Subject: driverless reach truck for pallet stores

We fit out mid-sized pallet warehouses and cannot find enough night-shift drivers. We want a battery-electric, driverless reach truck that stores and fetches pallets by itself. A person must also be able to sit on it and drive it by hand. We expect to take 100 a year.

It must carry 1400 kg at a load centre of 600 mm, and lift to 8600 mm. The pallets are 1200 x 800 and 1200 x 1000 mm, entered from the short side. Some stand up to 40 mm off line and must be picked up without a second approach. We want pallets placed within 10 mm. The fork carriage must follow ISO 2328 class 2A.

Our aisles are 3.35 m wide, including the usual 200 mm of manoeuvring room. Doors are 4.1 m high and gates 1.45 m wide. Under one 4.1 m ceiling the truck must still serve a beam at 2.3 m. The upper floors take an empty truck of 4.2 t. We need 2.5 m/s of travel and 0.25 m/s of lift with a full load.

It works two shifts a day indoors, dry, at 5 to 40 °C, on concrete level to 1 %. People walk in the aisles, so ISO 3691-4 applies. It charges itself, with the battery aboard, at 48 V docks that we build to suit your contacts.

This is a middle-priced machine: cost counts, but standing still costs us more. The builder is an industrial truck maker with machining, sheet metal, welding and paint, and with suppliers for castings, forgings, plastics, rubber, gears, extrusions, hydraulics and electronics.

## Design

## What the racks and doors ask

The worst case is 1400 kg at 600 mm on forks that are fully out. The load centre then lies 900 mm ahead of the load wheels, which gives 1400 x 0.90 = 1260 kg m of tipping moment. The aisle wants a short truck, the doors a low mast, and the 2.3 m beam a fork lift that starts before the mast grows.

## Reaching in without a long truck

| Choice | Option | At the brief's limits | Verdict |
|---|---|---|---|
| Reach | Fixed mast | Aisle 1649 + 1581 + 200 = 3430 mm | too long |
| | Scissor at the forks | Load 1277 instead of 857 mm from the mast: 49 % more bending at full height | loses |
| | **Mast rolls 420 mm along the legs** | Aisle 1649 + 1190 + 200 = 3039 mm | taken |
| Mast | Two stages | 8520 / 2 + 840 = 5100 mm closed | misses the doors |
| | **Three stages** | 3700 mm closed | taken |
| Main plungers | Two of 55 mm | 43 kN / 4752 mm² = 90 bar, below the free lift's 99 to 110: the mast would rise first | loses |
| | **Two of 45 mm, with a steady** | 135 bar | taken |
| Battery | Lithium | Light, so ballast must be added | loses |
| | **Gel lead-acid** | 24 x 26 = 624 kg of cells | taken |

The legs leave 860 mm between their channels. With the mast out, the fork heels stand 35 mm ahead of the leg guards, so a 1000 mm pallet can be taken from the floor. It is lifted over the 335 mm legs before the mast rolls back.

## Weight behind the wheels

The battery stands between mast and drive bay, 812 mm behind the load axle. Its case has 15 mm side walls as ballast. At about 930 kg it gives 755 kg m, 60 % of the load's moment; frame, drive and pump give the rest.

Four 123.5 mm rollers carry the mast carriage in 124 mm channels, 545 mm apart. The load alone lifts the rear pair with 13.7 x 845 / 545 = 21 kN and presses the front pair with 35 kN.

## A mast that lifts low first

A central 65 mm plunger raises the forks 2800 mm through two chains at 2:1. Two 45 mm plungers then raise the middle stage by 2860 mm, and chains draw the inner stage twice as far: 80 + 2800 + 2 x 2860 = 8600 mm. One valve feeds all three cylinders. The free lift goes first because it needs less pressure.

A main plunger stands 3290 mm out of its gland. Pinned at both ends it would buckle at 38.5 kN, only 1.4 times its 27.8 kN at the 175 bar relief. A steady on the middle stage, 395 mm below the head, keeps the upper end upright. The buckling length falls to 0.7 x (2895 + 395/3) = 2119 mm, and the limit rises to 93 kN, a factor of 3.3.

Each main chain carries (1400 + 270 + 335) x 9.81 / 2 = 9.8 kN, with 270 and 335 kg estimated for fork carriage and inner stage. LH1234 chain holds 75 kN, a factor of 7.6.

## Force and torque, axis by axis

Cylinders are rated at 145 bar. Moving masses and the drive wheel's load are estimates.

| Axis | Needs | Has |
|---|---|---|
| Travel | 5100 kg x 9.81 x (2 % rolling + 1 % slope) x 0.1715 m = 257 Nm | 380 Nm: 7 kW through 61/18 x 37/7 = 17.9 |
| Steering | 0.7 x 17.2 kN x 114/4 mm = 343 Nm | 510 Nm: 40:1 gear motor, then 100/17 |
| Reach | 2900 kg at 5 % = 1.4 kN | 18 kN |
| Free lift | 1670 kg = 16.4 kN at the forks | 24 kN |
| Main lift | (2 x 2005 + 375) x 9.81 = 43 kN, plus friction | 46 kN, 55.5 kN at the relief; too close until friction is worked out and the stages are weighed |
| Tilt | 13.7 kN x 0.742 m = 10.2 kNm, plus the fork frame | 12.4 kNm |
| Sideshift | (2 x 29 + 13.7) kN x 0.15 = 10.8 kN | 21.3 kN |

## One wheel that drives and steers

A single 343 mm wheel stands 1325 mm behind the load axle. Its motor stands upright and stays still. The gear case turns below it in a crossed roller bearing, so no power cable twists. The case carries the wheel's load, so it is ductile iron with three ribs under its pan. A double-row taper bearing holds the wheel's shaft.

The traction motor's brake and both load-wheel brakes close by spring: 1075 / 0.1715 + 600 / 0.1425 = 10.5 kN, about a fifth of the laden weight.

Without a brake of its own, the steering would hold its angle by its motor alone. A stop takes that torque away while the truck still rolls, and it could swerve. So the steering motor has a spring-applied brake of 3 Nm in its housing. It holds 3 x 40 x 100/17 = 706 Nm at the wheel, twice the 343 Nm that turn it.

## Power, hoses and safe stops

The battery feeds two 450 A inverters through a 300 A fuse and two contactors in series. A stop drops both contactors, takes the torque off all drives, applies the brakes and shuts the lowering valve. Scanners watch the drive end and both leg tips. An edge strip backs up the rear one.

Hoses and leads to the mast roll in two upright loops, clamped at both ends. Up the mast, each line has its own sheave beside the chains. Motors, pump, valves, bearings, forks, chains, seat and sensors are bought.

## Pieces for a hundred trucks a year

At this volume cut and welded steel needs only jigs. Tools are bought where a shape needs them.

| Family | Material | Process and what it asks |
|---|---|---|
| Frame, carriages, most mast plates | S355 | Profile-cut, welded; pin bores finished after welding |
| Skins, guard shell, straps, middle ties | S235 | Cut, then rolled or folded; constant thickness |
| Outer rails; middle and inner rails | S355; bought S450 I section | Sawn, welded to ties |
| Gear case | ductile iron | Sand cast round one core; draft, then machined seats |
| Helical gears | 16MnCr5 | Hobbed, case-hardened |
| Steering ring and pinion | 42CrMo4 | Hobbed, quenched and tempered |
| Plungers; glands and pistons | hardened shaft steel; ductile iron | Sawn and tapped; turned |
| Console, hood | ABS | Thermoformed; 3 to 4° of draft |
| Oil tank | HDPE | Rotation-moulded, 5 mm wall |
| Hose sheaves; line clamps | PA6; PA12 | Turned; sintered from powder |

## Building it and getting back in

1. Weld and paint the frame, then fit load wheels, electrics, tank and pump.
2. Build the drive unit on the bench.
3. Nest the mast stages. Bolt the reach carriage on and ream the dowel holes through both.
4. Roll the mast into the legs, fit the stops and pin the reach cylinder. Only then lower the drive unit in, since it closes the way to that pin.
5. Hang tilt frame, forks and backrest; fit battery, covers and sensors.

For service the console and the battery's two latches come off, and the battery rises 36 mm over its locating pins and leaves sideways. The drive wheel slides off its shaft and drops through the floor opening.

## Check against the brief

| Target | Verdict |
|---|---|
| 1400 kg to 8600 mm | **Missed** at the top: full load to 4500 mm, then falling to 1000 kg at 8600 mm, limited by the controller |
| Both pallets; ISO 2328 2A | Met: forks 500 mm over all enter the 600 mm between the 800 mm pallet's outer blocks; 407 mm fork frame with 16 mm lips |
| 40 mm off line | Met: ±50 mm sideshift and 50 mm of play beside the forks leave 60 mm for the truck's own error |
| Placing within 10 mm | To be tested at full height, once mast sway, roller play and sensor errors are added up |
| Aisle 3.35 m | Met: 3.04 m with the 1000 mm pallet |
| Doors 4.1 m, gates 1.45 m | Met: 3.70 m closed, 1.28 m over the lamps |
| 2.3 m beam under 4.1 m | Met: backrest top at 3.75 m, with the forks at 2.48 m to lift a pallet clear of the beam |
| Empty mass 4.2 t | Met by estimate, about 3.7 t without the added ballast: 3.64 t of pieces and 0.07 t of chains, hoses, leads and oil; to be weighed with it |
| 2.5 m/s travel, 0.25 m/s lift | Met by calculation: 3.0 and 0.33 m/s |
| Two shifts, 5 to 40 °C | Not shown: 48 V x 420 Ah x 80 % = 16 kWh gives 1 kW over 16 hours. Energy per pallet and charging time must be worked out, then tested hot and cold |
| Level floor, ISO 3691-4 | To be tested; forward tipping is estimated at a 4.4 % slope, with the mast's deflection. ISO 22915-3 asks 4 %, so it must be reworked with weighed masses, also for full load at 4500 mm |
| Charging aboard, 48 V | Met: side contacts, gel cells, 169 cm² of vents where IEC 62485-3 asks 155 |
| Driving by hand | Controls are there: seat, handwheel, pedals, joystick. The roof's ISO 6055 drop test is still to be done |
| Middle price | Not costed; needs suppliers' prices before release |

To carry 1400 kg to 8600 mm, the truck must get ballast at the drive end and a longer wheelbase before release, within the 4.2 - 3.7 = 0.5 t and 3350 - 3039 = 311 mm still free. How much of each, and whether the mast must be stiffer and the steering stronger, has to be worked out and then proved in tilt and steering tests. The model has neither the ballast nor the longer wheelbase yet.

I accept one trade-off: a laden lift takes most of the 300 A, so the truck only creeps while it lifts.

Two gaps stay open. At full sideshift the fork frame passes the legs with 3 mm to spare. The steady passes the outer mast at about 4 mm, so its welding jig must be good. Weld tolerances, roller play and sway must be summed for both. If they need more, the controller must centre the forks before they go down between the legs, and the outer mast's tie, rails and roller ears must be relieved beside the steady.

design.py (build123d, millimetres) builds the pieces and their assembly, and ends with product, the parts list, where each made piece names the folder of its shop programs. Its other words: bodies: what moves as one, the first standing still; joins: how the copies of a body hold; joints: a tree, each at 0 in the pose drawn; stops: copies that meet at the end of a range; loops: pins that close a linkage; couples: gears, screws, belts and cables; rolls: how it runs on the floor; cables: drawn only; order: each copy with the way it comes from, and how far; show: about six seconds of the product at work; along: threaded on before the wire is fixed; carries: the load of its use; yearly: how many are made in a year; spec: the ratings, loads, sizes and flows of such a product; drives: what moves each axis; tools: tool points with their payload; unit: two parts of one bought reducer or screw; tolerances: datums, sizes and fits that matter, by piece. Part 1 of 6:

FILE: design.py
"""Driverless 48 V reach truck: 1400 kg to 4500 mm, falling to 1000 kg at 8600 mm.

x runs from the load axle to the drive end, the forks point to -x, the steering side is -y."""
from collections import namedtuple
from functools import cache
from math import acos, atan, atan2, copysign, cos, degrees, hypot, pi, radians, sin, tan

from build123d import *


# ---------------------------------------------------------------- sizes: body
HALF = 620
CORNER_X, CORNER_R, CORNER_TURN = 1325, 130, 67
CORNER_Y = HALF - CORNER_R
END_R = CORNER_R + CORNER_Y / cos(radians(CORNER_TURN))
END_X = CORNER_X - CORNER_Y * tan(radians(CORNER_TURN))
BASE_LOW, BASE_TOP, FLOOR_LOW, FLOOR_TOP = 55, 260, 60, 80
PLATE = 20
SKIRT_T, WALL_INSET, WALL_T, PANEL_T = 12, 4, 8, 3
INSIDE = HALF - SKIRT_T
BULK_X, BULK_T = 975, 12
BAY_X = BULK_X + BULK_T
WAIST, BAND_TOP, SILL, OPENING = 1120, 520, 565, 21.5
ROOF, ROOF_SIDE, ROOF_END = 2150, 1910, 2060
ROOF_BARS, ROOF_BAR = [BULK_X + 10 + 76 * i for i in range(5)], (10, 60)
END_BAR_X = 1415  # ISO 6055: no opening in the roof is wider than 150
POST_D, POST_WALL, POST_TOP = 76, 6, 2050
POST_X = CORNER_X + (CORNER_R - SKIRT_T - POST_D / 2) * sin(radians(CORNER_TURN / 2))
POST_Y = CORNER_Y + (CORNER_R - SKIRT_T - POST_D / 2) * cos(radians(CORNER_TURN / 2))
LAMP_AT, SPOT_Z, STRIP_Z, STRIP_LEAD_Z = (1270, 2015), 1495, 1733, 1880
PANEL_SCREWS = [(1000, 1090), (1000, 690), (1000, 290), (1275, 690)]
CONSOLE_X, CONSOLE_END, CONSOLE_TOP, DASH_Y, COVER_T = 660, 1045, 1270, -300, 3.7
CONSOLE_POSTS, POST_BAR = [(BAY_X + 10, y) for y in (-440, 0, 440)], 20
STOP_BUTTONS, SCREEN_AT, JOYSTICK_AT, NECK = [(940, -530), (940, 530)], (1110, -390), (920, 330), 22
CONSOLE_VENTS = [(840 + 25 * i, 25 * k) for i in range(4) for k in range(-10, 11)]  # 169 cm2 for the battery's gas, where IEC 62485-3 asks 155
HOOD_Y, HOOD_LOW, SEAT_Z, HOOD_T = (-150, 545), 553, 810, 3.2
SEAT_AT = (1225, 310)
SEAT_SCREWS = [(SEAT_AT[0] + i * 150, SEAT_AT[1] + j * 150) for i in (-1, 1) for j in (-1, 1)]
BRACKET_SCREWS = [(y, 745) for y in (150, 225, 475)]
DECK_Z, DECK_T, LEDGE = 546, 6, (30, 20, 260)
DECK_POST, DECK_HOLES = (1420, -380), [(BAY_X + 15, -500), (BAY_X + 15, -300), (1080, 15 - INSIDE), (1280, 15 - INSIDE)]
PEDALS, HANDWHEEL_AT = [(1120, -470), (1270, -470)], (1160, -185, 1080)
POWER_WAYS, GUARD_Z, GUARD_SCREWS = [(1020, -562), (1052, -562)], 740, [(-481, 600), (-481, 880)]
HEAD_X, HEAD_Z, HEAD_SIZE, ROOF_PLATE_T = 1440, 2232, (150, 230, 92), 8
HEAD_WAY_X, HEAD_T = HEAD_X - 52, 4
HEAD_PILLARS = [(HEAD_X - 55, -90), (HEAD_X - 55, 90), (HEAD_X + 55, 0)]
SCANNER_X, SCANNER_Z, GUARD_TIP = 1596, 200, 1648
CHARGE_AT = (1130, 160)

# ---------------------------------------------------------------- sizes: legs and load wheels
LOAD_WHEEL, LOAD_WIDE, LOAD_HUB, AXLE_D = 285, 100, 230, 40
LOAD_FIT, TYRE_FIT = 0.025, 0.09  # the ball bearings sit in N7 seats; the hubs are knurled, which makes the tyres' steel bands 0.5 tight; the knurl is not drawn
AXLE_FLANGE, AXLE_SCREWS = (76, 5), 29
LEG_T, LEG_GAP, LEG_COVER_T, NOSE_R = 12, 110, 6, 80
LEG_Y = HALF - LEG_T - LEG_GAP / 2
LEG_IN = HALF - 2 * LEG_T - LEG_GAP
NOSE = [(BULK_X, 257), (169, 257), (94, 332), (-87, 332), (-162, 257), (-162, 120)]
TIP_OF_LEG = NOSE[-1][0] - LEG_COVER_T / 2
LEG_SCANNER_X, LEG_GUARD_L, NOSE_WAY_Z, LEG_WAY = -212, 100, 185, (589, 120)
BRAKE_POCKET, BRAKE_BOLT_R, BRAKE_PLUG_R = (56, 102, 48), 78, 165  # inner and outer radius, depth
TRACK, TRACK_X, TRACK_Z = (164, 56, 20), -145, 160
TRACK_STOP_X = -130

# ---------------------------------------------------------------- sizes: battery
TRAY_X, BATTERY_X, BATTERY_TOP = 650, (657, 967), 1112
BATTERY_Z = BASE_TOP + PLATE
CASE_END_T, CASE_SIDE_T, CASE_FLOOR_T = 8, 15, 12
BATTERY_MID = sum(BATTERY_X) / 2
CELL, CELL_PITCH, POLE_Y = (65, 198, 720), (69, 202), 62  # IEC 60254-2 cells 3 PzV 420
PACKER_Z, PACKER_T, BATTERY_PIN_D, BATTERY_CATCH = BATTERY_Z + CASE_FLOOR_T, 20, 44, 15
CELL_Z = PACKER_Z + PACKER_T
CELLS = [(BATTERY_MID + (row - 1.5) * CELL_PITCH[0], (k - 2.5) * (-1) ** row * CELL_PITCH[1]) for row in range(4) for k in range(6)]
BATTERY_PINS, LATCH_Y, LATCH_Z = [(BATTERY_MID, -380), (BATTERY_MID, 380)], 300, WAIST - 20

# ---------------------------------------------------------------- sizes: drive unit
WHEELBASE, DRIVE_WHEEL, DRIVE_WIDE, DRIVE_HUB = 1325, 343, 114, 270
AXLE_Z = DRIVE_WHEEL / 2
GEAR_M, HELIX, PINION_Z, WHEEL_Z, BEVEL_Z = 2.5, 15, 18, 61, (7, 37)
LAY_Y = GEAR_M * (PINION_Z + WHEEL_Z) / 2 / cos(radians(HELIX))
STEER_M, STEER_PINION_Z, RING_Z, STEER_ANGLE, BACKLASH = 3, 17, 100, 60, 0.24
STEER_R = STEER_M * (STEER_PINION_Z + RING_Z) / 2
STEER_AT = (WHEELBASE + STEER_R * cos(radians(STEER_ANGLE)), STEER_R * sin(radians(STEER_ANGLE)))
PAN_LOW, PAN_FLOOR, MESH_Z, PAN_TOP, LID_T = 348, 357, 375, 393, 15
LID_TOP = PAN_TOP + LID_T
SLEW_H, RING_H = 33, 22
DRIVE_Z = LID_TOP + SLEW_H
MOTOR_Z, MOTOR_H = DRIVE_Z + PLATE, 275
SPIGOT, SPIGOT_PLAY, SPIGOTS, PINION_FIT = 60, 0.06, [(WHEELBASE, 0), STEER_AT], 0.03  # the motor pinion is keyed and shrunk on
STEER_SHAFT, STEER_HUB, STEER_RECESS, STEER_PLAY = (20, 32), (36, 16), (26, 7.5), 0.02  # diameter and length; the pinion slides on, H7/g6, over a DIN 6885 key 6 x 6 x 28
NOSE_Y, HUB_BEARING_Y, CASE_FACE_Y, LAY_BEARING_Z = -30, -19, 146, 260
SEAL_W, GASKET_T, GASKET_SET, CASE_COVER_T = 8, 1, 0.8, 12
HUB_CLIP, LAY_CLIP, CLIP_PLAY = (88.5, 3, 7), (65, 2, 5.5), 0.15  # DIN 472: groove, thickness, width
HUB_BEARING, LAY_BEARING, SEAT_FIT = (45, 85, 51), (30, 62, 90), 0.04  # outer rings sit in P7 seats
DOWEL, DOWEL_FIT, DOWEL_DEEP, DOWEL_TRAVEL, LEAD_IN = (8, 40), 0.02, 12, 2, 1
PAN_END, BREATHER_Z = 68, 378
BEARER_Y, DRIVE_BOLTS = 235, (1130, 1300, 1470)
PUMP_AT, STAND_TOP, MOUNT_H, MOUNT_PITCH = (1300, 385), 275, 30, 95
TANK_X, TANK_Y, TANK_TOP, TANK_T = (BAY_X, 1160), (258, 520), 700, 5  # filled to 650, it holds 18 l above the outlet; the cylinders take 14
TANK_STRAP_Z, TANK_GROOVE = 480, 4
FILTER_AT, FILLER_AT, SUCTION_Z = (1085, 325), (1125, 425), 195
GROMMET_LIP, STEM_R, SUCTION_R, FILLER_THREAD = 2, 10, 17.5, 30

# ---------------------------------------------------------------- sizes: reach carriage and mast
REACH = 420
BEAM_Y, BEAM_X, BEAM_TOP, REACH_ROLLERS = LEG_IN - 60, (-110, 550), 240, (-55, 490)
WEB_X, WEB_WINDOW = 210, (-390, -351, 135, 200)
# The lines to the mast roll through the stroke in two upright loops, each clamped to the carriage and under the battery tray
LIFT_HOSE, TILT_HOSE, MAST_CABLE, THIN_LEAD, POWER_CABLE = 16.5, 12, 8, 5, 17
LOOP_LANES, CLAMP_X, CLAMP_SCREWS, CLAMP_H, CLAMP_SEAT = (54, 74, 88), (538, 750), (39, 99), 26, 12
LOOP_X, TURN_Y, GUIDE_Y, GUIDE_X = 520, 116, (40, 98), (225, 520)
REACH_PINS = (60, 1060)
LUG_H, LUG_R, PIN_D = 36, 25, 20
LIFT_TOP, FORK_LOW, FREE_LIFT, FORK_Z = 8600, 80, 2800, 2330
MAIN_LIFT = (LIFT_TOP - FORK_LOW - FREE_LIFT) / 2
RAISED = FORK_Z - FORK_LOW
RAIL_L = 3370
RAIL_GAP, FLANGE, WEB_T, CHANNEL_H = 89, (20, 70), 12, 50
RAIL_D = RAIL_GAP + 2 * FLANGE[0]
MAST_HALF, STAGE_STEP = 330, 24
OUTER_X, OUTER_Z = 4.5, FLOOR_TOP
MIDDLE_X, MIDDLE_Y, MIDDLE_Z = OUTER_X - STAGE_STEP, 271, 195
INNER_X, INNER_Y, INNER_Z = MIDDLE_X - STAGE_STEP, 226, 300
EAR_H, ROLLER_REACH = 110, 33
OUTER_TIE_BAR, MIDDLE_TIE_BAR, INNER_TIE_T, INNER_TOP = (25, 160), (12, 250), 60, INNER_Z + RAIL_L
OUTER_TIES, MIDDLE_TIES, INNER_TIES = (2690, 3300), (450, 1900, 3250), (2700, INNER_TOP - INNER_TIE_T / 2)
OUTER_TIE_X, MIDDLE_TIE_X, MID_TIE_Z, FOOT_T = 210, 129, 1700, 40
TOP_STOP_AT, TOP_STOP, TOP_STOP_SCREWS = (15, 160), 70, [(19, -18), (19, 18)]
MAST_DOWEL, MAST_DOWELS = (12, 35), [(OUTER_X + 26, 400), (OUTER_X + 26, 600)]
MAST_BOLTS = [(OUTER_X + i * 26, z) for i in (-1, 1) for z in (300, 500, 700)]
DRUM_AT, DRUM_R, STRAP_Z, STRAP_T = (150, 350), 50, (2270, 2960), 3
PAD, PAD_X = (12, 40, 50), 75.6
HEAD_LOW = MIDDLE_Z + RAIL_L - PLATE
MAIN_AT, FREE_X = (112, 299), -5
STEADY_Z, STEADY_R, STEADY_HALF, STEADY_SHOULDER, STEADY_PLAY = MIDDLE_TIES[-1] - 100, 27, 39, 18, 0.2
STEADY_PAD, STEADY_SCREWS = (30, 8), (-30, 30)
CHAIN_R, MAIN_CHAIN_Y, FREE_CHAIN_Y, KEEPER_R = 60, 209, 55, 72
SHEAVE_BEARING, LOAD_BEARING = (30, 55, 34), (AXLE_D, 90, 23)
SHEAVE_R, SHEAVE_W, SHEAVE_TREAD, SHEAVE_GROOVE, SLEEVE = 65, 21, 52, 17, (36, 24)
HOSE_BESIDE, BUSH_HOLE, TAKE_UP, ANCHOR_STUD = 30, 22, 20, 105
FREE_LANES = [-FREE_CHAIN_Y - HOSE_BESIDE - SLEEVE[1], -FREE_CHAIN_Y - HOSE_BESIDE, FREE_CHAIN_Y + HOSE_BESIDE]
TIE_WAYS = [FREE_LANES[0] - 4, *FREE_LANES[1:]]
PULLEY_X, PULLEY_Z, ANCHOR_LUG_Z = 122, HEAD_LOW - KEEPER_R, 3280
Ram = namedtuple("Ram", "rod bore tube collar thread stroke length screw")
MAIN_RAM, FREE_RAM = Ram(45, 52, 60, 70, 58, MAIN_LIFT, 3355, 12), Ram(65, 75, 85, 95, 82, FREE_LIFT / 2, 1510, 20)
PORT_Z, PORT_FACE, PORT_SUNK, PORT_PITCH = 40, 24, 3, 1.5  # ISO 9974-1 ports M12 x 1.5
RAM_BASE, RAM_PLUG, RAM_PISTON, RAM_THREAD, RAM_HEAD = 60, 10, 40, 30, 35
FREE_Z = INNER_Z + FOOT_T
CROSSHEAD_Z = FREE_Z + RAM_BASE + RAM_PLUG + RAM_PISTON + FREE_RAM.length + RAISED / 2
CROSSHEAD = (70, 2 * FREE_CHAIN_Y - SHEAVE_BEARING[2] - 0.6, 60)
SHEAVE_Z = CROSSHEAD_Z + CROSSHEAD[2] / 2

# ---------------------------------------------------------------- sizes: fork carriage; heights count from the top of the blades
BRACKET_Y = INNER_Y - WEB_T / 2 - ROLLER_REACH - PLATE / 2
CARRIAGE_ROLLERS, CARRIAGE_X, CARRIAGE_T, SHELF_Z = (265, 505, 745), -135, 25, 290
CARRIAGE_TOP = INNER_TOP - FORK_LOW - FREE_LIFT - 5
TILT_X, TILT_Z, TILT_RAM_Z, TILT_RAM_Y, TILT_RAM_X, TILT = -158, 338, 120, 134, -8, (-3, 4)
TILT_PLATE_T, TILT_PLATE_Z, TILT_HALF, STRIP_T = 30, (70, 395), 300, 6
TILT_PLATE_X = TILT_X - LUG_H - TILT_PLATE_T / 2
SHIFT, SHIFT_Z, SHIFT_EYES, SHIFT_HOOK_Y = 50, 232, (-245, 55), 150
HOOK_NIPPLE, BAR_NIPPLES, BAR_NIPPLE_Z = 12, (-60, 60), 40
FORK_BAR, LIP, FRAME_LOW, FRAME_H = (30, 100, 730), (16, 13), 36, 407  # ISO 2328 class 2A; fully shifted, the frame goes down between the legs
FRAME_BACK = TILT_PLATE_X - TILT_PLATE_T / 2 - STRIP_T - 0.3
FRAME_FACE = FRAME_BACK - FORK_BAR[0]
FORK, FORK_Y, FORK_TIP, FORK_GROOVE = (1150, 100, 40), 200, 50, 5  # the blades enter an EN 13698-1 pallet
NOTCH, NOTCHES = (14, 8), (-280, -FORK_Y, FORK_Y, 280)
BACKREST_TOP, BACKREST_RAILS, BACKREST_BARS, HOOP = 1270, (530, 900), [100 * (i - 2.5) for i in range(6)], (12, 30)
PITCH = {3: 0.5, 4: 0.7, 5: 0.8, 6: 1, 8: 1.25, 10: 1.5, 12: 1.75, 16: 2, 20: 2.5, NECK: 1.5, 24: 3}
SIDES = (-1, 1)

# Units on the bulkhead, the floor, the fork carriage and in the cabinet: middle, size across, up and deep, screw
Unit = namedtuple("Unit", "u z wide high deep screw")
ON_BULKHEAD = {"Traction inverter": Unit(-430, 200, 280, 200, 90, 8), "Pump inverter": Unit(-430, 412, 280, 200, 90, 8),
               "Steering controller": Unit(0, 715, 200, 140, 55, 6), "Valve block": Unit(0, 540, 240, 110, 90, 8),
               "Horn": Unit(-380, 1000, 110, 80, 40, 6), "Battery plug": Unit(-545, 1000, 110, 150, 45, 6),
               "Main fuse": Unit(-561, 850, 90, 100, 45, 6), "Safety terminals": Unit(-165, 440, 100, 70, 40, 6)}
ON_FLOOR = {"Branch fuse": Unit(1230, -560, 100, 50, 40, 6), "Main contactor": Unit(1330, -477, 110, 90, 70, 6), "Charge contactor": Unit(1180, -320, 110, 70, 60, 6),
            "Second contactor": Unit(1330, -370, 110, 90, 70, 6)}
DIVERTER, MANIFOLD = Unit(0, 720, 240, 70, 48, 6), Unit(130, 195, 120, 60, 65, 6)
CABINET_X, CABINET_Z, CABINET_DEEP, CABINET_T = (1015, 1322), (1410, 2060), 95, 8
CABINET_MID, CABINET_Y = sum(CABINET_X) / 2, INSIDE - CABINET_T
IN_CABINET = {"Computer": Unit(CABINET_MID, 1905, 220, 150, 60, 5), "Safety controller": Unit(CABINET_MID, 1750, 190, 110, 70, 5),
              "Converter": Unit(CABINET_MID, 1475, 190, 90, 45, 5)}
CABINET_SCREWS = [(x, z) for x in (CABINET_X[0] + 9, CABINET_X[1] - 9) for z in (CABINET_Z[0] + 40, CABINET_Z[1] - 40)]
BOARD, BOARD_Z, BOARD_HOLES = (130, 90, 1.6), 1610, [(i * 60, j * 40) for i in SIDES for j in SIDES]
BOARD_PLUGS = {**{name: (16 * k - 48, 36) for k, name in enumerate(("near lamp", "spot lamp", "near strip", "beacon", "far strip", "far lamp", "computer"))},
               **{name: (18 * k - 45, -36) for k, name in enumerate(("console", "fan", "mast", "drives", "seat", "supply"))}}
WALL_FANS, BEARER_FAN, FAN_PITCH, FAN_WAY = [(1245, 340), (1245, 470)], (1062, 300), 52.5, 114
HEIGHT_ENCODER, REACH_ENCODER = (84, 96), (1085, -120)


# ---------------------------------------------------------------- drawing aids
X, Y, Z = Vector(1, 0, 0), Vector(0, 1, 0), Vector(0, 0, 1)
CUT = Mode.SUBTRACT


def circle_of(radius, count, start=0, centre=(0, 0)):
    return [(centre[0] + radius * cos(radians(start + 360 * k / count)), centre[1] + radius * sin(radians(start + 360 * k / count))) for k in range(count)]


def mirrored(half):
    """An outline from its half at +Y."""
    return half + [(p[0], -p[1], *p[2:]) for p in reversed(half) if p[1]]


def profile(points, plane=Plane.XY):
    """A polygon; a third number rounds that corner."""
    with BuildSketch(plane) as sketch:
        Polygon(*[p[:2] for p in points], align=None)
        for p in points:
            if len(p) > 2 and p[2]:
                fillet(sketch.vertices().sort_by_distance((p[0], p[1], 0))[0], p[2])
    return sketch.sketch


def oblong(x0, x1, y0, y1, r=0):
    return [(x0, y0, r), (x1, y0, r), (x1, y1, r), (x0, y1, r)]


def block(x0, x1, y0, y1, z0, z1, r=0, mode=Mode.ADD):
    extrude(profile(oblong(x0, x1, y0, y1, r), Plane.XY.offset(z0)), z1 - z0, dir=Z, mode=mode)


def boss(d, start, way, length, mode=Mode.ADD):
    add(Solid.make_cylinder(d / 2, length, Plane(start, z_dir=way)), mode=mode)


def drilled(d, start, way, length):
    boss(d, start, way, length, CUT)


def tapped(d, start, way, depth, pitch=None):
    """A blind thread, with the core hole and the drill's point below it."""
    pitch = pitch or PITCH[d]
    core, end = (d - pitch) / 2, depth + 2 * pitch
    revolve(profile([(0, 0), (d / 2, 0), (d / 2, depth), (core, depth), (core, end), (0, end + 0.6 * core)], facing(start, way)), Axis(start, way), mode=CUT)


def pointed(d, start, way, depth):
    """A blind hole that ends in the drill's point."""
    revolve(profile([(0, 0), (d / 2, 0), (d / 2, depth), (0, depth + 0.3 * d)], facing(start, way)), Axis(start, way), mode=CUT)


def oil_port(start, way, depth):
    """A fine thread behind the flat spot face on which the seal ring lies."""
    drilled(PORT_FACE, start, way, PORT_SUNK)
    tapped(12, Vector(start) + way * PORT_SUNK, way, depth, PORT_PITCH)


def lead_in(d, start, way):
    add(Solid.make_cone(d / 2 + LEAD_IN, d / 2 - LEAD_IN, 2 * LEAD_IN, Plane(start, z_dir=way)), mode=CUT)


def countersunk(d, start, way):
    """The seat of an ISO 10642 head."""
    add(Solid.make_cone(1.12 * d, 0.4 * d, 0.72 * d, Plane(start, z_dir=way)), mode=CUT)


def facing(start, way):
    """A plane through an axis: X is the radius, Y runs along it."""
    radial = Plane(start, z_dir=way).x_dir
    return Plane(start, x_dir=radial, z_dir=radial.cross(Vector(way)))


def plate(outline, t, holes=(), windows=()):
    """A flat piece about its middle plane. holes: (diameter, places)."""
    with BuildPart() as part:
        extrude(profile(outline) if isinstance(outline, list) else outline, t / 2, both=True)
        for window in windows:
            extrude(profile(window), t, both=True, mode=CUT)
        for d, places in holes:
            with Locations(*places):
                Cylinder(d / 2, 2 * t, mode=CUT)
    return part.part


def bar(w, h, length):
    with BuildPart() as part:
        Box(w, h, length, align=(Align.CENTER, Align.CENTER, Align.MIN))
    return part.part


def tube(outside, inside, length):
    with BuildPart() as part:
        boss(outside, (0, 0, 0), Z, length)
        drilled(inside, (0, 0, 0), Z, length)
    return part.part


def channel(w, h, wall, length):
    """Its back lies on the axis, its flanges point to +Y."""
    with BuildPart() as part:
        block(-w / 2, w / 2, 0, h, 0, length)
        block(wall - w / 2, w / 2 - wall, wall, h, 0, length, mode=CUT)
    return part.part


def turned(points):
    """A round piece from its half section (radius, height)."""
    with BuildPart() as part:
        revolve(profile(points, Plane.XZ), Axis.Z)
    return part.part


def eased(points, c=1):
    """A half section, drawn anticlockwise, with a lead-in chamfer on each outside corner."""
    out = []
    for before, corner, after in zip([points[-1]] + points, points, points[1:] + points[:1]):
        a, b = Vector(before) - Vector(corner), Vector(after) - Vector(corner)
        if corner[0] and b.cross(a).Z > 0 and abs(a.dot(b)) < 1e-6 and min(a.length, b.length) > 2.2 * c:
            out += [tuple(Vector(corner) + v.normalized() * c)[:2] for v in (a, b)]
        else:
            out.append(corner)
    return out


def flank(line, t, r, side):
    """One face of a folded strip with that middle line, thickness and inside radius."""
    points, out = [Vector(p) for p in line], []
    for k, p in enumerate(points):
        a = (p - points[k - 1] if k else points[1] - p).normalized()
        b = (points[k + 1] - p).normalized() if k < len(points) - 1 else a
        q, turn = p + Z.cross(a + b) * (side * t / 2 / (1 + a.dot(b))), a.cross(b).Z
        out.append((q.X, q.Y, 0 if abs(turn) < 1e-9 else r if turn * side > 0 else r + t))
    return out


Fold = namedtuple("Fold", "line t r wide")


def folded(fold):
    with BuildPart() as part:
        extrude(profile(flank(fold.line, fold.t, fold.r, 1) + flank(fold.line, fold.t, fold.r, -1)[::-1]), fold.wide / 2, both=True)
    return part.part


def hat(half, high, foot=0):
    """The middle line of a U that stands on Y = 0, with feet if they are given."""
    legs = [(-half, 0), (-half, high), (half, high), (half, 0)]
    return [(-half - foot, 0), *legs, (half + foot, 0)] if foot else legs


def on_corner(angle, inset, side=1):
    return CORNER_X + (CORNER_R - inset) * sin(radians(angle)), side * (CORNER_Y + (CORNER_R - inset) * cos(radians(angle)))


def end_x(y, inset):
    return END_X + ((END_R - inset) ** 2 - y * y) ** 0.5


def plan_line(inset, x0=BULK_X):
    """The body's outline from the near side round the drive end to the far side."""
    with BuildLine() as line:
        Line((x0, inset - HALF), on_corner(0, inset, -1))
        ThreePointArc(*[on_corner(a, inset, -1) for a in (0, 30, CORNER_TURN)])
        ThreePointArc(on_corner(CORNER_TURN, inset, -1), (end_x(0, inset), 0), on_corner(CORNER_TURN, inset))
        ThreePointArc(*[on_corner(a, inset) for a in (CORNER_TURN, 30, 0)])
        Line(on_corner(0, inset), (x0, HALF - inset))
    return line.edges()


def plan(inset, x0=BULK_X, y=(-HALF, HALF), z=0):
    with BuildSketch(Plane.XY.offset(z)) as sketch:
        add(Face(Wire([*plan_line(inset, BULK_X - 200), Edge.make_line((BULK_X - 200, HALF - inset), (BULK_X - 200, inset - HALF))])))
        add(profile(oblong(x0, 2000, *y)), mode=Mode.INTERSECT)
    return sketch.sketch


def band(inset, t, z0, z1):
    """A sheet that is rolled round the drive end."""
    with BuildPart() as part:
        extrude(plan(inset, z=z0), z1 - z0, dir=Z)
        extrude(plan(inset + t, z=z0), z1 - z0, dir=Z, mode=CUT)
    return part.part


def spoke(centre, heading, r, z0, z1):
    """A section that stands square to a rolled sheet; lofts of these give its edges."""
    way = Vector(cos(radians(heading)), sin(radians(heading)), 0)
    return profile(oblong(r - 30, r + 10, z0, z1), Plane((*centre, 0), x_dir=way, z_dir=way.cross(Z)))


def doorway(start, end, z0, z1):
    revolve(spoke((END_X, 0), start, END_R, z0, z1), Axis((END_X, 0, 0), Z), end - start, mode=CUT)


def gear(module, teeth, wide, helix=0):
    """Involute teeth of 20 degrees about the middle plane, where one tooth lies on +X."""
    r = module * teeth / 2 / cos(radians(helix))
    pressure = atan(tan(radians(20)) / cos(radians(helix)))
    base, root, tip = r * cos(pressure), r - 1.25 * module, r + module

    def half(radius):
        slope = acos(min(1, base / radius))
        return (pi / teeth - BACKLASH / r) / 2 + tan(pressure) - pressure - tan(slope) + slope

    twist = wide * tan(radians(helix)) / r
    foot = max(base, root)
    radii, edges = [foot + (tip - foot) * (k / 5) ** 1.5 for k in range(6)], []
    for k in range(teeth):
        def at(radius, angle):
            turn = angle + 2 * pi * k / teeth - twist / 2
            return radius * cos(turn), radius * sin(turn), -wide / 2
        for s in SIDES:
            edges.append(Edge.make_spline([Vector(at(q, s * half(q))) for q in radii]))
            if foot > root:
                edges.append(Edge.make_line(at(root, s * half(foot)), at(foot, s * half(foot))))
        edges.append(Edge.make_line(at(tip, -half(tip)), at(tip, half(tip))))
        edges.append(Edge.make_line(at(root, half(foot)), at(root, 2 * pi / teeth - half(foot))))
    face = Face(Wire(edges))
    return Solid.extrude_linear_with_rotation(face, (0, 0, -wide / 2), Z * wide, degrees(twist)) if helix else Solid.extrude(face, Z * wide)


def ears(unit):
    """The two screw holes of an electrical unit."""
    return [(unit.u + s * (unit.wide / 2 - 10), unit.z) for s in SIDES]


# ---------------------------------------------------------------- frame
LEG_COVER = Fold(NOSE, LEG_COVER_T, NOSE_R, LEG_GAP)
BRAKE_BOLTS, LEG_WAYS = circle_of(BRAKE_BOLT_R, 4, 45), [(s * LEG_WAY[0], LEG_WAY[1]) for s in SIDES]
CLAMP_HOLES = [[(x, s * y) for s in SIDES for y in CLAMP_SCREWS] for x in CLAMP_X]


def make_leg_wall():
    outline = flank(NOSE, LEG_COVER_T, NOSE_R, -1)[:-1] + [(TIP_OF_LEG, 100, 40), (-120, BASE_LOW, 40), (BULK_X, BASE_LOW)]
    return plate(outline, LEG_T, [(AXLE_D + 0.3, [(0, LOAD_WHEEL / 2)]), (6, circle_of(AXLE_SCREWS, 3, 0, (0, LOAD_WHEEL / 2))), (9, [(x, z + LOAD_WHEEL / 2) for x, z in BRAKE_BOLTS])])


def make_leg_cover():
    with BuildPart() as part:
        add(folded(LEG_COVER))
        drilled(BUSH_HOLE, (TIP_OF_LEG, NOSE_WAY_Z, 0), X, LEG_COVER_T)
    return part.part


def make_leg_guard():
    """The scanner that watches the forks' way hangs under it."""
    half, tip = LEG_GAP / 2 + LEG_T, TIP_OF_LEG - LEG_GUARD_L
    return plate([(tip, -half, 40), (TIP_OF_LEG, -half), (TIP_OF_LEG, half), (tip, half, 40)], PLATE, [(6.6, [(LEG_SCANNER_X, s * 30) for s in SIDES])])


def make_leg_channel():
    """The head of a screw in its back keeps the carriage in when the reach cylinder is unpinned."""
    with BuildPart() as part:
        add(channel(*TRACK, BULK_X - TRACK_X))
        drilled(12, (0, 0, TRACK_STOP_X - TRACK_X), Y, TRACK[2])
    return part.part


def make_battery_tray():
    return plate(oblong(TRAY_X, BULK_X, 4 - HALF, HALF - 4), PLATE, [(20, BATTERY_PINS), (6, CLAMP_HOLES[1])])


BATTERY_PIN = eased([(0, -18), (9.8, -18), (9.8, 0), (BATTERY_PIN_D / 2, 0), (BATTERY_PIN_D / 2, 8), (BATTERY_PIN_D / 2 - BATTERY_CATCH, 31), (0, 31)])


def make_battery_pin():
    """Its cone draws the battery to its place; the spigot is plug-welded from below."""
    return turned(BATTERY_PIN)


def make_bulkhead():
    holes = [(unit.screw, ears(unit)) for unit in ON_BULKHEAD.values()] + [(10, BRACKET_SCREWS + [(s * LATCH_Y, LATCH_Z) for s in SIDES]), (8, STRAP_SCREWS)]
    holes += [(6, GUARD_SCREWS), (BUSH_HOLE, LEG_WAYS)]
    return plate(oblong(-INSIDE, INSIDE, BASE_LOW, WAIST), BULK_T, holes, [oblong(-205, 205, FLOOR_TOP + 2, BASE_TOP, 20)])


def make_floor_plate():
    """The square side of its opening lets the drive wheel slide off its shaft and drop out."""
    holes = [(400, [(WHEELBASE, 0)]), (6, [(REACH_ENCODER[0], REACH_ENCODER[1] + s * 40) for s in SIDES])] + [(unit.screw, ears(unit)) for unit in ON_FLOOR.values()]
    return plate(plan(SKIRT_T, BAY_X), PLATE, holes, [oblong(WHEELBASE - 180, WHEELBASE + 180, -180, 0, 20)])


def fan_screws(at, slant=1):
    return [(at[0] + s * FAN_PITCH, at[1] + s * slant * FAN_PITCH) for s in SIDES]


def make_bearer():
    """On the steering side a fan blows through it, over the inverters."""
    end, windows = end_x(BEARER_Y + PLATE / 2, SKIRT_T), [oblong(1140, 1420, 150, 360, 40), oblong(BAY_X + 18, 1122, 140, 215, 12)]
    with BuildPart() as part:
        add(plate(oblong(BAY_X, end, FLOOR_TOP, DRIVE_Z), PLATE, [(FAN_WAY, [BEARER_FAN]), (5, fan_screws(BEARER_FAN, -1))], windows))
        for x in DRIVE_BOLTS:
            tapped(12, (x, DRIVE_Z, 0), -Y, 28)
    return part.part


def make_skirt():
    with BuildPart() as part:
        add(band(0, SKIRT_T, BASE_LOW, BASE_TOP))
        for dx, d in ((-85, 8), (0, 40), (85, 8)):
            drilled(d, (CHARGE_AT[0] + dx, HALF, CHARGE_AT[1]), -Y, SKIRT_T)
        for d, z in ((BUSH_HOLE, SCANNER_Z - 25), (6, FLOOR_TOP + 10)):
            drilled(d, (end_x(0, -1), 0, z), -X, SKIRT_T + 2)
    return part.part


def make_bay_wall():
    """The doorway's sill sweeps up beside the seat."""
    sweep_up = [(2, SILL), (6, SILL + 12), (10, SILL + 50), (14, SILL + 125), (18, SILL + 245), (OPENING, SILL + 400)]
    with BuildPart() as part:
        add(band(WALL_INSET, WALL_T, BASE_TOP, WAIST))
        doorway(-OPENING, sweep_up[0][0], SILL, WAIST + 10)
        loft([spoke((END_X, 0), a, END_R, z, WAIST + 10) for a, z in sweep_up], mode=CUT)
        for s in SIDES:
            for x, z in PANEL_SCREWS:
                drilled(6, (x, s * HALF, z), -s * Y, SKIRT_T)
        for fan in WALL_FANS:
            drilled(FAN_WAY, (fan[0], HALF, fan[1]), -Y, SKIRT_T)
            for x, z in fan_screws(fan):
                drilled(5, (x, HALF, z), -Y, SKIRT_T)
    return part.part


VENT, VENTS = (96, 8), [(x, z + 12 * k) for x, z in WALL_FANS for k in range(-4, 5)]  # too narrow for a finger


def make_red_panel():
    """One sheet from side to side: two high cheeks that sweep down into the band round the drive end."""
    inset, sweep_r, edge = WALL_INSET - PANEL_T, 125, 1302
    sweep_z = BAND_TOP - 3 + sweep_r

    def height(run):
        return sweep_z - (sweep_r ** 2 - (edge + sweep_r - CORNER_X - run) ** 2) ** 0.5

    with BuildSketch(Plane.XZ.offset(inset - HALF)) as cheek:
        with BuildLine():
            Polyline((CORNER_X, height(0)), (CORNER_X, BASE_TOP), (BULK_X, BASE_TOP), (BULK_X, 1135))
            ThreePointArc((BULK_X, 1135), (1130, 1094), (1258, 990))
            ThreePointArc((1258, 990), (1291, 930), (edge, 860))
            Line((edge, 860), (edge, sweep_z))
            RadiusArc((edge, sweep_z), (CORNER_X, height(0)), -sweep_r)
        make_face()
    with BuildPart() as part:
        add(band(inset, PANEL_T, BASE_TOP, 1200))
        with BuildPart(mode=Mode.INTERSECT):
            extrude(cheek.sketch, 2 * HALF, dir=-Y)
            block(CORNER_X, 1600, -HALF, HALF, BASE_TOP, BAND_TOP)
            for s in SIDES:
                loft([spoke((CORNER_X, s * CORNER_Y), s * (90 - a), CORNER_R, BAND_TOP - 20, height(radians(a) * CORNER_R)) for a in (0, 6, 13, 21, 30, 40)])
        for s in SIDES:
            for x, z in PANEL_SCREWS:
                drilled(7, (x, s * HALF, z), -s * Y, SKIRT_T)
        with BuildSketch(Plane.XZ.offset(-HALF)):
            with Locations(*VENTS):
                SlotOverall(*VENT)
        extrude(amount=SKIRT_T, mode=CUT)
    return part.part


def outward(side):
    """From a post to the middle of its corner."""
    return Vector(sin(radians(CORNER_TURN / 2)), side * cos(radians(CORNER_TURN / 2)), 0)


def make_guard_shell():
    """Corner posts, roof sides and end beam in one sheet; the side behind the seat is closed."""
    def window(x1, y0, y1):
        extrude(profile([(900, WAIST), (x1, WAIST), (x1, ROOF_SIDE, 16), (900, ROOF_SIDE)], Plane.XZ.offset(-y0)), y1 - y0, dir=Y, mode=CUT)

    with BuildPart() as part:
        add(band(WALL_INSET, WALL_T, WAIST, ROOF))
        doorway(-OPENING, OPENING, WAIST, ROOF_END)
        window(CORNER_X, -HALF, -500)
        window(CABINET_X[0] - 5, 500, HALF)
        chamfer(part.edges().filter_by(Axis.Y).group_by(Axis.X)[0].group_by(Axis.Z)[0], 25)
        for s in SIDES:
            drilled(16.5, (LAMP_AT[0], s * HALF, LAMP_AT[1]), -s * Y, SKIRT_T)
            drilled(8, (*on_corner(CORNER_TURN / 2, 0, s), STRIP_LEAD_Z), -outward(s), SKIRT_T + 1)
    return part.part


def make_guard_post():
    """It stiffens the corner and carries the roof wiring."""
    with BuildPart() as part:
        add(tube(POST_D, POST_D - 2 * POST_WALL, POST_TOP - WAIST))
        for s in SIDES:
            drilled(8, (0, 0, STRIP_LEAD_Z - WAIST), outward(s), POST_D)
        drilled(10, (-POST_D / 2 - 1, 0, SPOT_Z - WAIST), X, 10)
    return part.part


LAMP_BOSS = 14


def make_lamp_boss():
    return tube(25, 12, LAMP_BOSS)


def make_roof_bar():
    return bar(*ROOF_BAR, 2 * INSIDE)


END_BAR = [(s * ROOF_BAR[0] / 2, CORNER_Y + ((CORNER_R - SKIRT_T) ** 2 - (END_BAR_X + s * ROOF_BAR[0] / 2 - CORNER_X) ** 2) ** 0.5) for s in SIDES]


def make_end_bar():
    """Mitred into the shell's corners, over the seat."""
    with BuildPart() as part:
        extrude(profile(mirrored(END_BAR), Plane.XZ), ROOF_BAR[1] / 2, both=True)
    return part.part


def make_roof_plate():
    holes = [(6.6, HEAD_PILLARS), (5.5, [(HEAD_X, s * 25) for s in SIDES]), (BUSH_HOLE, [(HEAD_WAY_X, 0)])]
    return plate(plan(WALL_INSET + 2, ROOF_BARS[-1] - 15, (-130, 130)), ROOF_PLATE_T, holes)


def make_scanner_guard():
    with BuildSketch() as shelf:
        add(profile([(1500, -150), (GUARD_TIP, -75, 30), (GUARD_TIP, 75, 30), (1500, 150)]))
        add(plan(0), mode=CUT)
    return plate(shelf.sketch, 20, [(6.6, [(SCANNER_X, s * 30) for s in SIDES])])


def post(length, thread=6):
    with BuildPart() as part:
        add(bar(POST_BAR, POST_BAR, length))
        tapped(thread, (0, 0, length), -Z, 16)
    return part.part


CONSOLE_POST_Z = WAIST - 45


def make_console_post():
    return post(CONSOLE_TOP - COVER_T - CONSOLE_POST_Z)


def make_deck_post():
    return post(DECK_Z - FLOOR_TOP)


def make_ledge():
    with BuildPart() as part:
        add(bar(*LEDGE))
        for z in (30, LEDGE[2] - 30):
            drilled(6, (0, LEDGE[1] / 2, z), -Y, LEDGE[1])
    return part.part


def make_handwheel_arm():
    x, y, _ = HANDWHEEL_AT
    return plate([(BAY_X, y - 70), (x + 50, y - 45, 30), (x + 50, y + 45, 30), (BAY_X, y + 70)], 10, [(6.6, [(x + s * 28, y) for s in SIDES])])


def make_deck():
    holes = [(6.6, [*DECK_HOLES, DECK_POST]), (6, [(x, y + s * 60) for x, y in PEDALS for s in SIDES]), (BUSH_HOLE, PEDALS + POWER_WAYS)]
    return plate(plan(SKIRT_T + 2, BAY_X + 2, (-HALF, HOOD_Y[0] + 3)), DECK_T, holes)


CABLE_GUARD = Fold([(BAY_X + 1, -470), (BAY_X + 1, -498), (1072, -498), (1072, 4 - INSIDE)], 2, 3, 360)


def make_cable_guard():
    """It keeps the driver's boots off the battery cables and the main fuse."""
    with BuildPart() as part:
        add(folded(CABLE_GUARD))
        for y, z in GUARD_SCREWS:
            drilled(6.6, (BAY_X, y, z - GUARD_Z), X, CABLE_GUARD.t)
    return part.part


SEAT_BRACKET = Fold([(BAY_X + 4, 715), (BAY_X + 4, SEAT_Z - 4), (1392, SEAT_Z - 4)], 8, 15, 370)


def make_seat_bracket():
    """Z runs across the truck, toward the steering side. Oil filter and filler cap come out through it."""
    with BuildPart() as part:
        add(folded(SEAT_BRACKET))
        for y, z in BRACKET_SCREWS:
            drilled(11, (BAY_X, z, SEAT_AT[1] - y), X, 8)
        for x, y in SEAT_SCREWS:
            drilled(8, (x, SEAT_Z, SEAT_AT[1] - y), -Y, 8)
        for d, (x, y) in ((104, FILTER_AT), (70, FILLER_AT)):
            drilled(d, (x, SEAT_Z, SEAT_AT[1] - y), -Y, 8)
    return part.part


def make_cabinet_plate():
    holes = [(unit.screw, ears(unit)) for unit in IN_CABINET.values()] + [(5, CABINET_SCREWS), (3, [(CABINET_MID + u, BOARD_Z + v) for u, v in BOARD_HOLES])]
    return plate(oblong(*CABINET_X, *CABINET_Z), CABINET_T, holes, [oblong(LAMP_AT[0] - 22, LAMP_AT[0] + 22, LAMP_AT[1] + 22, LAMP_AT[1] - 22, 10)])


CABINET_COVER = Fold(hat((CABINET_X[1] - CABINET_X[0]) / 2 - 24, CABINET_DEEP, 24), 1.5, 1.5, CABINET_Z[1] - CABINET_Z[0])


def make_cabinet_cover():
    """Open below and above, for the cables and a draught of air."""
    with BuildPart() as part:
        add(folded(CABINET_COVER))
        for x, z in CABINET_SCREWS:
            drilled(5.5, (x - CABINET_MID, -1, z - sum(CABINET_Z) / 2), Y, 2)
    return part.part


# ---------------------------------------------------------------- covers
@cache
def console_form(wall, low=WAIST):
    """The console over the battery and the dash beside the post, that far inside its skin."""
    draft = tan(radians(4))

    def rim(z):
        d = wall + (z - WAIST) * draft
        half = HALF - WALL_INSET - 0.5 - d
        return profile([(CONSOLE_X - 40, -half), (CORNER_X - 2 - d, -half, 45 - d), (CORNER_X - 2 - d, DASH_Y - d, 70 - d), (CONSOLE_END - d, DASH_Y - d, 40 + d),
                        (CONSOLE_END - d, half - 10, 45 - d), (CONSOLE_X - 40, half - 10)], Plane.XY.offset(z))

    crest = flank([(CONSOLE_X - 39, WAIST - 60), (CONSOLE_X + 97, CONSOLE_TOP), (1190, CONSOLE_TOP), (1400, CONSOLE_TOP - 130)], 2 * wall, 110 - wall, -1)
    crest = [(x, z, r and 110 - wall) for x, z, r in crest]
    with BuildPart() as part:
        loft([rim(low), rim(CONSOLE_TOP + 10)], ruled=True)
        extrude(profile(crest + [(1400, WAIST - 80), (CONSOLE_X - 39, WAIST - 80)], Plane.XZ), HALF, both=True, mode=Mode.INTERSECT)
        skin = [f for f in part.faces() if f.normal_at().Z > 0.3]
        rims = [e for f in skin for e in f.edges() if sum(e in g.edges() for g in skin) == 1 and e.center().Z > low + 1]
        fillet(rims, 24 - wall)
    return part.part


CONSOLE_HOLES = [(6.6, CONSOLE_POSTS), (NECK + 0.5, [*STOP_BUTTONS, SCREEN_AT, JOYSTICK_AT]), (16, CONSOLE_VENTS)]


def make_console():
    with BuildPart() as part:
        add(console_form(0, WAIST - 20))
        add(console_form(COVER_T, WAIST - 20), mode=CUT)
        split(bisect_by=Plane.XY.offset(WAIST + 0.5))
        for d, places in CONSOLE_HOLES:
            with Locations(*[(x, y, CONSOLE_TOP) for x, y in places]):
                Cylinder(d / 2, 3 * COVER_T, mode=CUT)
    return part.part


@cache
def hood_form(wall, low=HOOD_LOW):
    """The motor hood, that far inside its skin; it runs on past the bulkhead, where it is trimmed open."""
    def rim(z):
        d = wall + (z - HOOD_LOW) * tan(radians(3))
        with BuildSketch(Plane.XY.offset(z)) as sketch:
            add(profile(oblong(BAY_X - 60, 1600, HOOD_Y[0] + d, HOOD_Y[1] - d)))
            with Locations((END_X, 0)):
                Circle(END_R - SKIRT_T - 5 - d, mode=Mode.INTERSECT)
            corners = [v for v in sketch.vertices() if v.X > BAY_X and abs(v.Y) > 1]
            fillet(corners, 95 - d)
        return sketch.sketch

    with BuildPart() as part:
        loft([rim(low), rim(SEAT_Z + HOOD_T - wall)], ruled=True)
        fillet([e for e in part.edges().group_by(Axis.Z)[-1] if e.center().X > BAY_X - 50], 22 - wall)
    return part.part


def make_hood():
    with BuildPart() as part:
        add(hood_form(0, HOOD_LOW - 10))
        add(hood_form(HOOD_T, HOOD_LOW - 10), mode=CUT)
        block(BAY_X + 2, 1600, -HALF, HALF, HOOD_LOW, 900, mode=Mode.INTERSECT)
        for x, y in SEAT_SCREWS:
            drilled(9, (x, y, SEAT_Z), Z, HOOD_T)
    return part.part


def make_head_plate():
    w, l, _ = HEAD_SIZE
    with BuildPart() as part:
        add(plate(oblong(3.3 - w / 2, w / 2 - 3.3, 3.3 - l / 2, l / 2 - 3.3, 12), 10,
                  [(6.6, [(x - HEAD_X, y) for x, y in HEAD_PILLARS]), (5, [(20, s * 60) for s in SIDES]), (BUSH_HOLE, [(HEAD_WAY_X - HEAD_X, 0)])]))
        for s in SIDES:
            tapped(4, (0, s * (l / 2 - 3.3), 0), -s * Y, 12)
    return part.part


def make_head_cover():
    """Plastic, so that the radio inside it reaches out."""
    w, l, h = HEAD_SIZE
    with BuildPart() as part:
        block(-w / 2, w / 2, -l / 2, l / 2, 0, h, 15)
        chamfer(part.edges().group_by(Axis.Z)[-1], 2)
        block(3 - w / 2, w / 2 - 3, 3 - l / 2, l / 2 - 3, 0, h - HEAD_T, 12, CUT)
        drilled(NECK + 0.5, (0, 0, h), -Z, HEAD_T)
        drilled(4.5, (0, -l / 2, 5), Y, l)
    return part.part


PILLAR_L = HEAD_Z - ROOF - ROOF_PLATE_T


def make_head_pillar():
    with BuildPart() as part:
        boss(12, (0, 0, 0), Z, PILLAR_L)
        tapped(6, (0, 0, 0), Z, 15)
        tapped(6, (0, 0, PILLAR_L), -Z, 15)
    return part.part


# ---------------------------------------------------------------- battery case
def make_battery_end():
    eyes = [(BATTERY_MID + s * 72, BATTERY_TOP - 36) for s in SIDES]
    x0, x1 = BATTERY_X
    notch = oblong(BATTERY_MID - 45, BATTERY_MID + 45, BATTERY_TOP - 12, BATTERY_TOP + 20, 8)
    return plate([(x0, BATTERY_Z), (x1, BATTERY_Z), (x1, BATTERY_TOP, 10), (x0, BATTERY_TOP, 25)], CASE_END_T, [(34, eyes)], [notch])


def make_battery_side():
    return plate(oblong(-INSIDE, INSIDE, PACKER_Z, WAIST - 12), CASE_SIDE_T)

def make_battery_floor():
    return plate(oblong(*BATTERY_X, -INSIDE, INSIDE), CASE_FLOOR_T, [(BATTERY_PIN_D + 2, BATTERY_PINS)])


def make_cell_packer():
    """The cells stand on it, clear of the pins' tips."""
    inset = CASE_SIDE_T + 2
    return plate(oblong(BATTERY_X[0] + inset, BATTERY_X[1] - inset, 2 - INSIDE, INSIDE - 2, 10), PACKER_T, [(BATTERY_PIN_D + 6, BATTERY_PINS)])


def make_battery_latch():
    """It hooks over the case's wall and holds it down on its pins."""
    inner, top, clear, low = BATTERY_X[1] - CASE_SIDE_T - 1.5, WAIST - 12, WAIST + 2, LATCH_Z - 20
    outline = [(BAY_X, clear), (BAY_X, low), (BAY_X + PLATE, low, 5), (BAY_X + PLATE, clear + 16, 12), (inner - 14, clear + 16, 12), (inner - 14, top - 20), (inner, top - 20), (inner, top),
               (BULK_X - 2, top), (BULK_X - 2, clear)]
    with BuildPart() as part:
        add(plate(outline, PLATE))
        drilled(11, (BAY_X + PLATE, LATCH_Z, 0), -X, PLATE)
    return part.part


# ---------------------------------------------------------------- load wheels and pins
def pin_section(d, length, head=4, lip=4):
    """A headed pin; a screw and a washer close its other end."""
    return eased([(0, -head), (d / 2 + lip, -head), (d / 2 + lip, 0), (d / 2, 0), (d / 2, length), (0, length)])


def pin(section, thread):
    with BuildPart() as part:
        add(turned(section))
        tapped(thread, (0, 0, max(z for _, z in section)), -Z, 2 * thread + 2)
    return part.part


def ring_section(inside, outside, length, c=0.5):
    return eased([(inside / 2, 0), (outside / 2, 0), (outside / 2, length), (inside / 2, length)], c)


AXLE_R, AXLE_L = (AXLE_D - 0.02) / 2, LEG_GAP + 2 * LEG_T - 0.5
LOAD_AXLE = eased([(0, -AXLE_FLANGE[1]), (AXLE_FLANGE[0] / 2, -AXLE_FLANGE[1]), (AXLE_FLANGE[0] / 2, 0), (AXLE_R, 0), (AXLE_R, AXLE_L), (0, AXLE_L)])
SEAT_R, SEAT_FOOT = (LOAD_BEARING[1] - LOAD_FIT) / 2, LOAD_WIDE / 2 - LOAD_BEARING[2]
LOAD_HUB_SECTION = eased([(SEAT_R, -LOAD_WIDE / 2), (LOAD_HUB / 2, -LOAD_WIDE / 2), (LOAD_HUB / 2, LOAD_WIDE / 2), (SEAT_R, LOAD_WIDE / 2),
                          (SEAT_R, SEAT_FOOT), (SEAT_R - 4, SEAT_FOOT), (SEAT_R - 4, -SEAT_FOOT), (SEAT_R, -SEAT_FOOT)])
AXLE_SPACER = ring_section(AXLE_D + 0.3, 52, (LEG_GAP - LOAD_WIDE) / 2 - 0.35)
SHORT_PIN = pin_section(PIN_D - 0.05, 62.7, 3)
LONG_PIN = pin_section(PIN_D - 0.05, 96.7, 3)


def make_load_axle():
    """Its flange is screwed to the leg's outer wall; a puller draws it by the thread in the middle."""
    t = AXLE_FLANGE[1]
    with BuildPart() as part:
        add(turned(LOAD_AXLE))
        tapped(12, (0, 0, -t), Z, 20)
        for x, y in circle_of(AXLE_SCREWS, 3):
            drilled(6.6, (x, y, -t), Z, t)
            countersunk(6, (x, y, -t), Z)
    return part.part


def make_load_hub():
    """The brake lies in a pocket in its outer face; the brake's disc is screwed to the pocket's floor."""
    inner, outer, deep = BRAKE_POCKET
    with BuildPart() as part:
        add(turned(LOAD_HUB_SECTION))
        add(turned(oblong(inner, outer, LOAD_WIDE / 2 - deep, LOAD_WIDE)), mode=CUT)
        for x, y in BRAKE_BOLTS:
            drilled(9, (x, y, -LOAD_WIDE / 2), Z, LOAD_WIDE - deep)
            countersunk(8, (x, y, -LOAD_WIDE / 2), Z)
    return part.part


def make_axle_spacer():
    return turned(AXLE_SPACER)


def make_short_pin():
    return pin(SHORT_PIN, 8)


def make_long_pin():
    return pin(LONG_PIN, 8)


def make_lug():
    return plate([(-LUG_R, -LUG_H), (LUG_R, -LUG_H), (LUG_R, LUG_R, 22), (-LUG_R, LUG_R, 22)], PLATE, [(PIN_D, [(0, 0)])])


# ---------------------------------------------------------------- drive unit: about the steering axis, heights from the floor
# Both stages run in one oil bath, which is filled through the breather's port until the helical gears dip; the lid lies on flange sealant.
# Above the lid, the sealed slewing bearing and the motor's shaft seal close the room.
# Two dowels are pressed into each slewing ring. Their hole and slot, cut in one set-up with the layshaft's seat and with the motor's, set the helical gears' centres.
# Shims behind the bevel pair's bearings set its backlash to 0.2; they are drawn as part of the shoulders
LID_SCREWS = [(u, LAY_Y + v) for u, v in circle_of(96, 8, 22.5) if v > 0] + [(s * x, y) for x, y in ((69, 25), (48, -28)) for s in SIDES]
COVER_SCREWS, DRAIN = circle_of(91, 6, 0, (0, AXLE_Z)), -66
CASE_DOWELS, PLATE_DOWELS = circle_of(108, 1, 36) + circle_of(108, 1, 144), circle_of(72, 2)
LID_DOWELS = circle_of(96, 4, 45, (0, LAY_Y))[:2]
SLEW_OUTER, SLEW_INNER, RING_SCREWS = circle_of(108, 8, 22.5), circle_of(72, 8, 22.5), circle_of(132, 6, 0)
MOTOR_SCREWS, STEER_SCREWS, BRAKE_SCREWS = circle_of(128, 4, 30), circle_of(72, 3, STEER_ANGLE), circle_of(64, 3)
WHEEL_BOLTS, SENSOR_AT = circle_of(50, 5, 90), (-132, 0)
CASE_DRAFT, BREATHER_THREAD = tan(radians(1.5)), 30
WHEEL_AXIS = facing((0, 0, AXLE_Z), Y)


def egg(near, far, z):
    """The outline round both gears of the helical stage."""
    with BuildSketch(Plane.XY.offset(z)) as sketch:
        slope = (far - near) / LAY_Y
        c = (1 - slope ** 2) ** 0.5
        Polygon((near * c, -near * slope), (far * c, LAY_Y - far * slope), (-far * c, LAY_Y - far * slope), (-near * c, -near * slope), align=None)
        Circle(near)
        with Locations((0, LAY_Y)):
            Circle(far)
    return sketch.sketch


def gabled(low, high, below, above):
    """An outline across the parting, whose ridges on it give the draft."""
    ridges = [(0, low - below)] * bool(below), [(0, high + above)] * bool(above)
    return [(-110, low), *ridges[0], (110, low), (110, high), *ridges[1], (-110, high)]


def case_body(stock=0):
    """The casting's outside, parted in the plane of both shafts. stock: what the two joint faces get before machining; the nose gets half of it."""
    rise = 110 * CASE_DRAFT
    crown = stock and rise
    with BuildPart() as pan:
        extrude(egg(PAN_END, 106, PAN_LOW), PAN_TOP + stock + crown - PAN_LOW, dir=Z)
        extrude(profile(gabled(PAN_LOW + rise, PAN_TOP + stock, rise, crown), Plane.XZ), 300, both=True, mode=Mode.INTERSECT)
    with BuildPart() as part:
        revolve(profile([(0, NOSE_Y - 10), (55, NOSE_Y - 10), (58, 40, 10), (100, 50, 12), (100, CASE_FACE_Y + 10), (0, CASE_FACE_Y + 10)], WHEEL_AXIS), Axis((0, 0, AXLE_Z), Y))
        extrude(profile(gabled(NOSE_Y - stock / 2, CASE_FACE_Y + stock, crown, crown)), PAN_LOW, dir=Z, mode=Mode.INTERSECT)
        add(pan.part)
        with BuildSketch(Plane.XY.offset(AXLE_Z)):
            with Locations((0, LAY_Y)):
                Ellipse(62, 39)
        extrude(amount=PAN_FLOOR - AXLE_Z)
        neck = part.faces().filter_by(GeomType.EXTRUSION).edges().filter_by(GeomType.LINE, reverse=True)
        fillet(neck, 3)
        # Three ribs lead the wheel's load from the neck into the pan's rim
        for s in SIDES:
            loft([profile(oblong(LAY_Y - half, LAY_Y + half, low, PAN_LOW + 6), Plane.YZ.offset(s * x)) for x, half, low in ((30, 12.5, 255), (100, 10, 340))])
        loft([profile([(132, 282 + d), (150 - d, 282 + d), (204 - d, 344 + d), (204 - d, PAN_LOW + 6), (132, PAN_LOW + 6)], Plane.YZ.offset(x)) for x, d in ((-12, 1), (0, 0), (12, 1))], ruled=True)
    return part.part
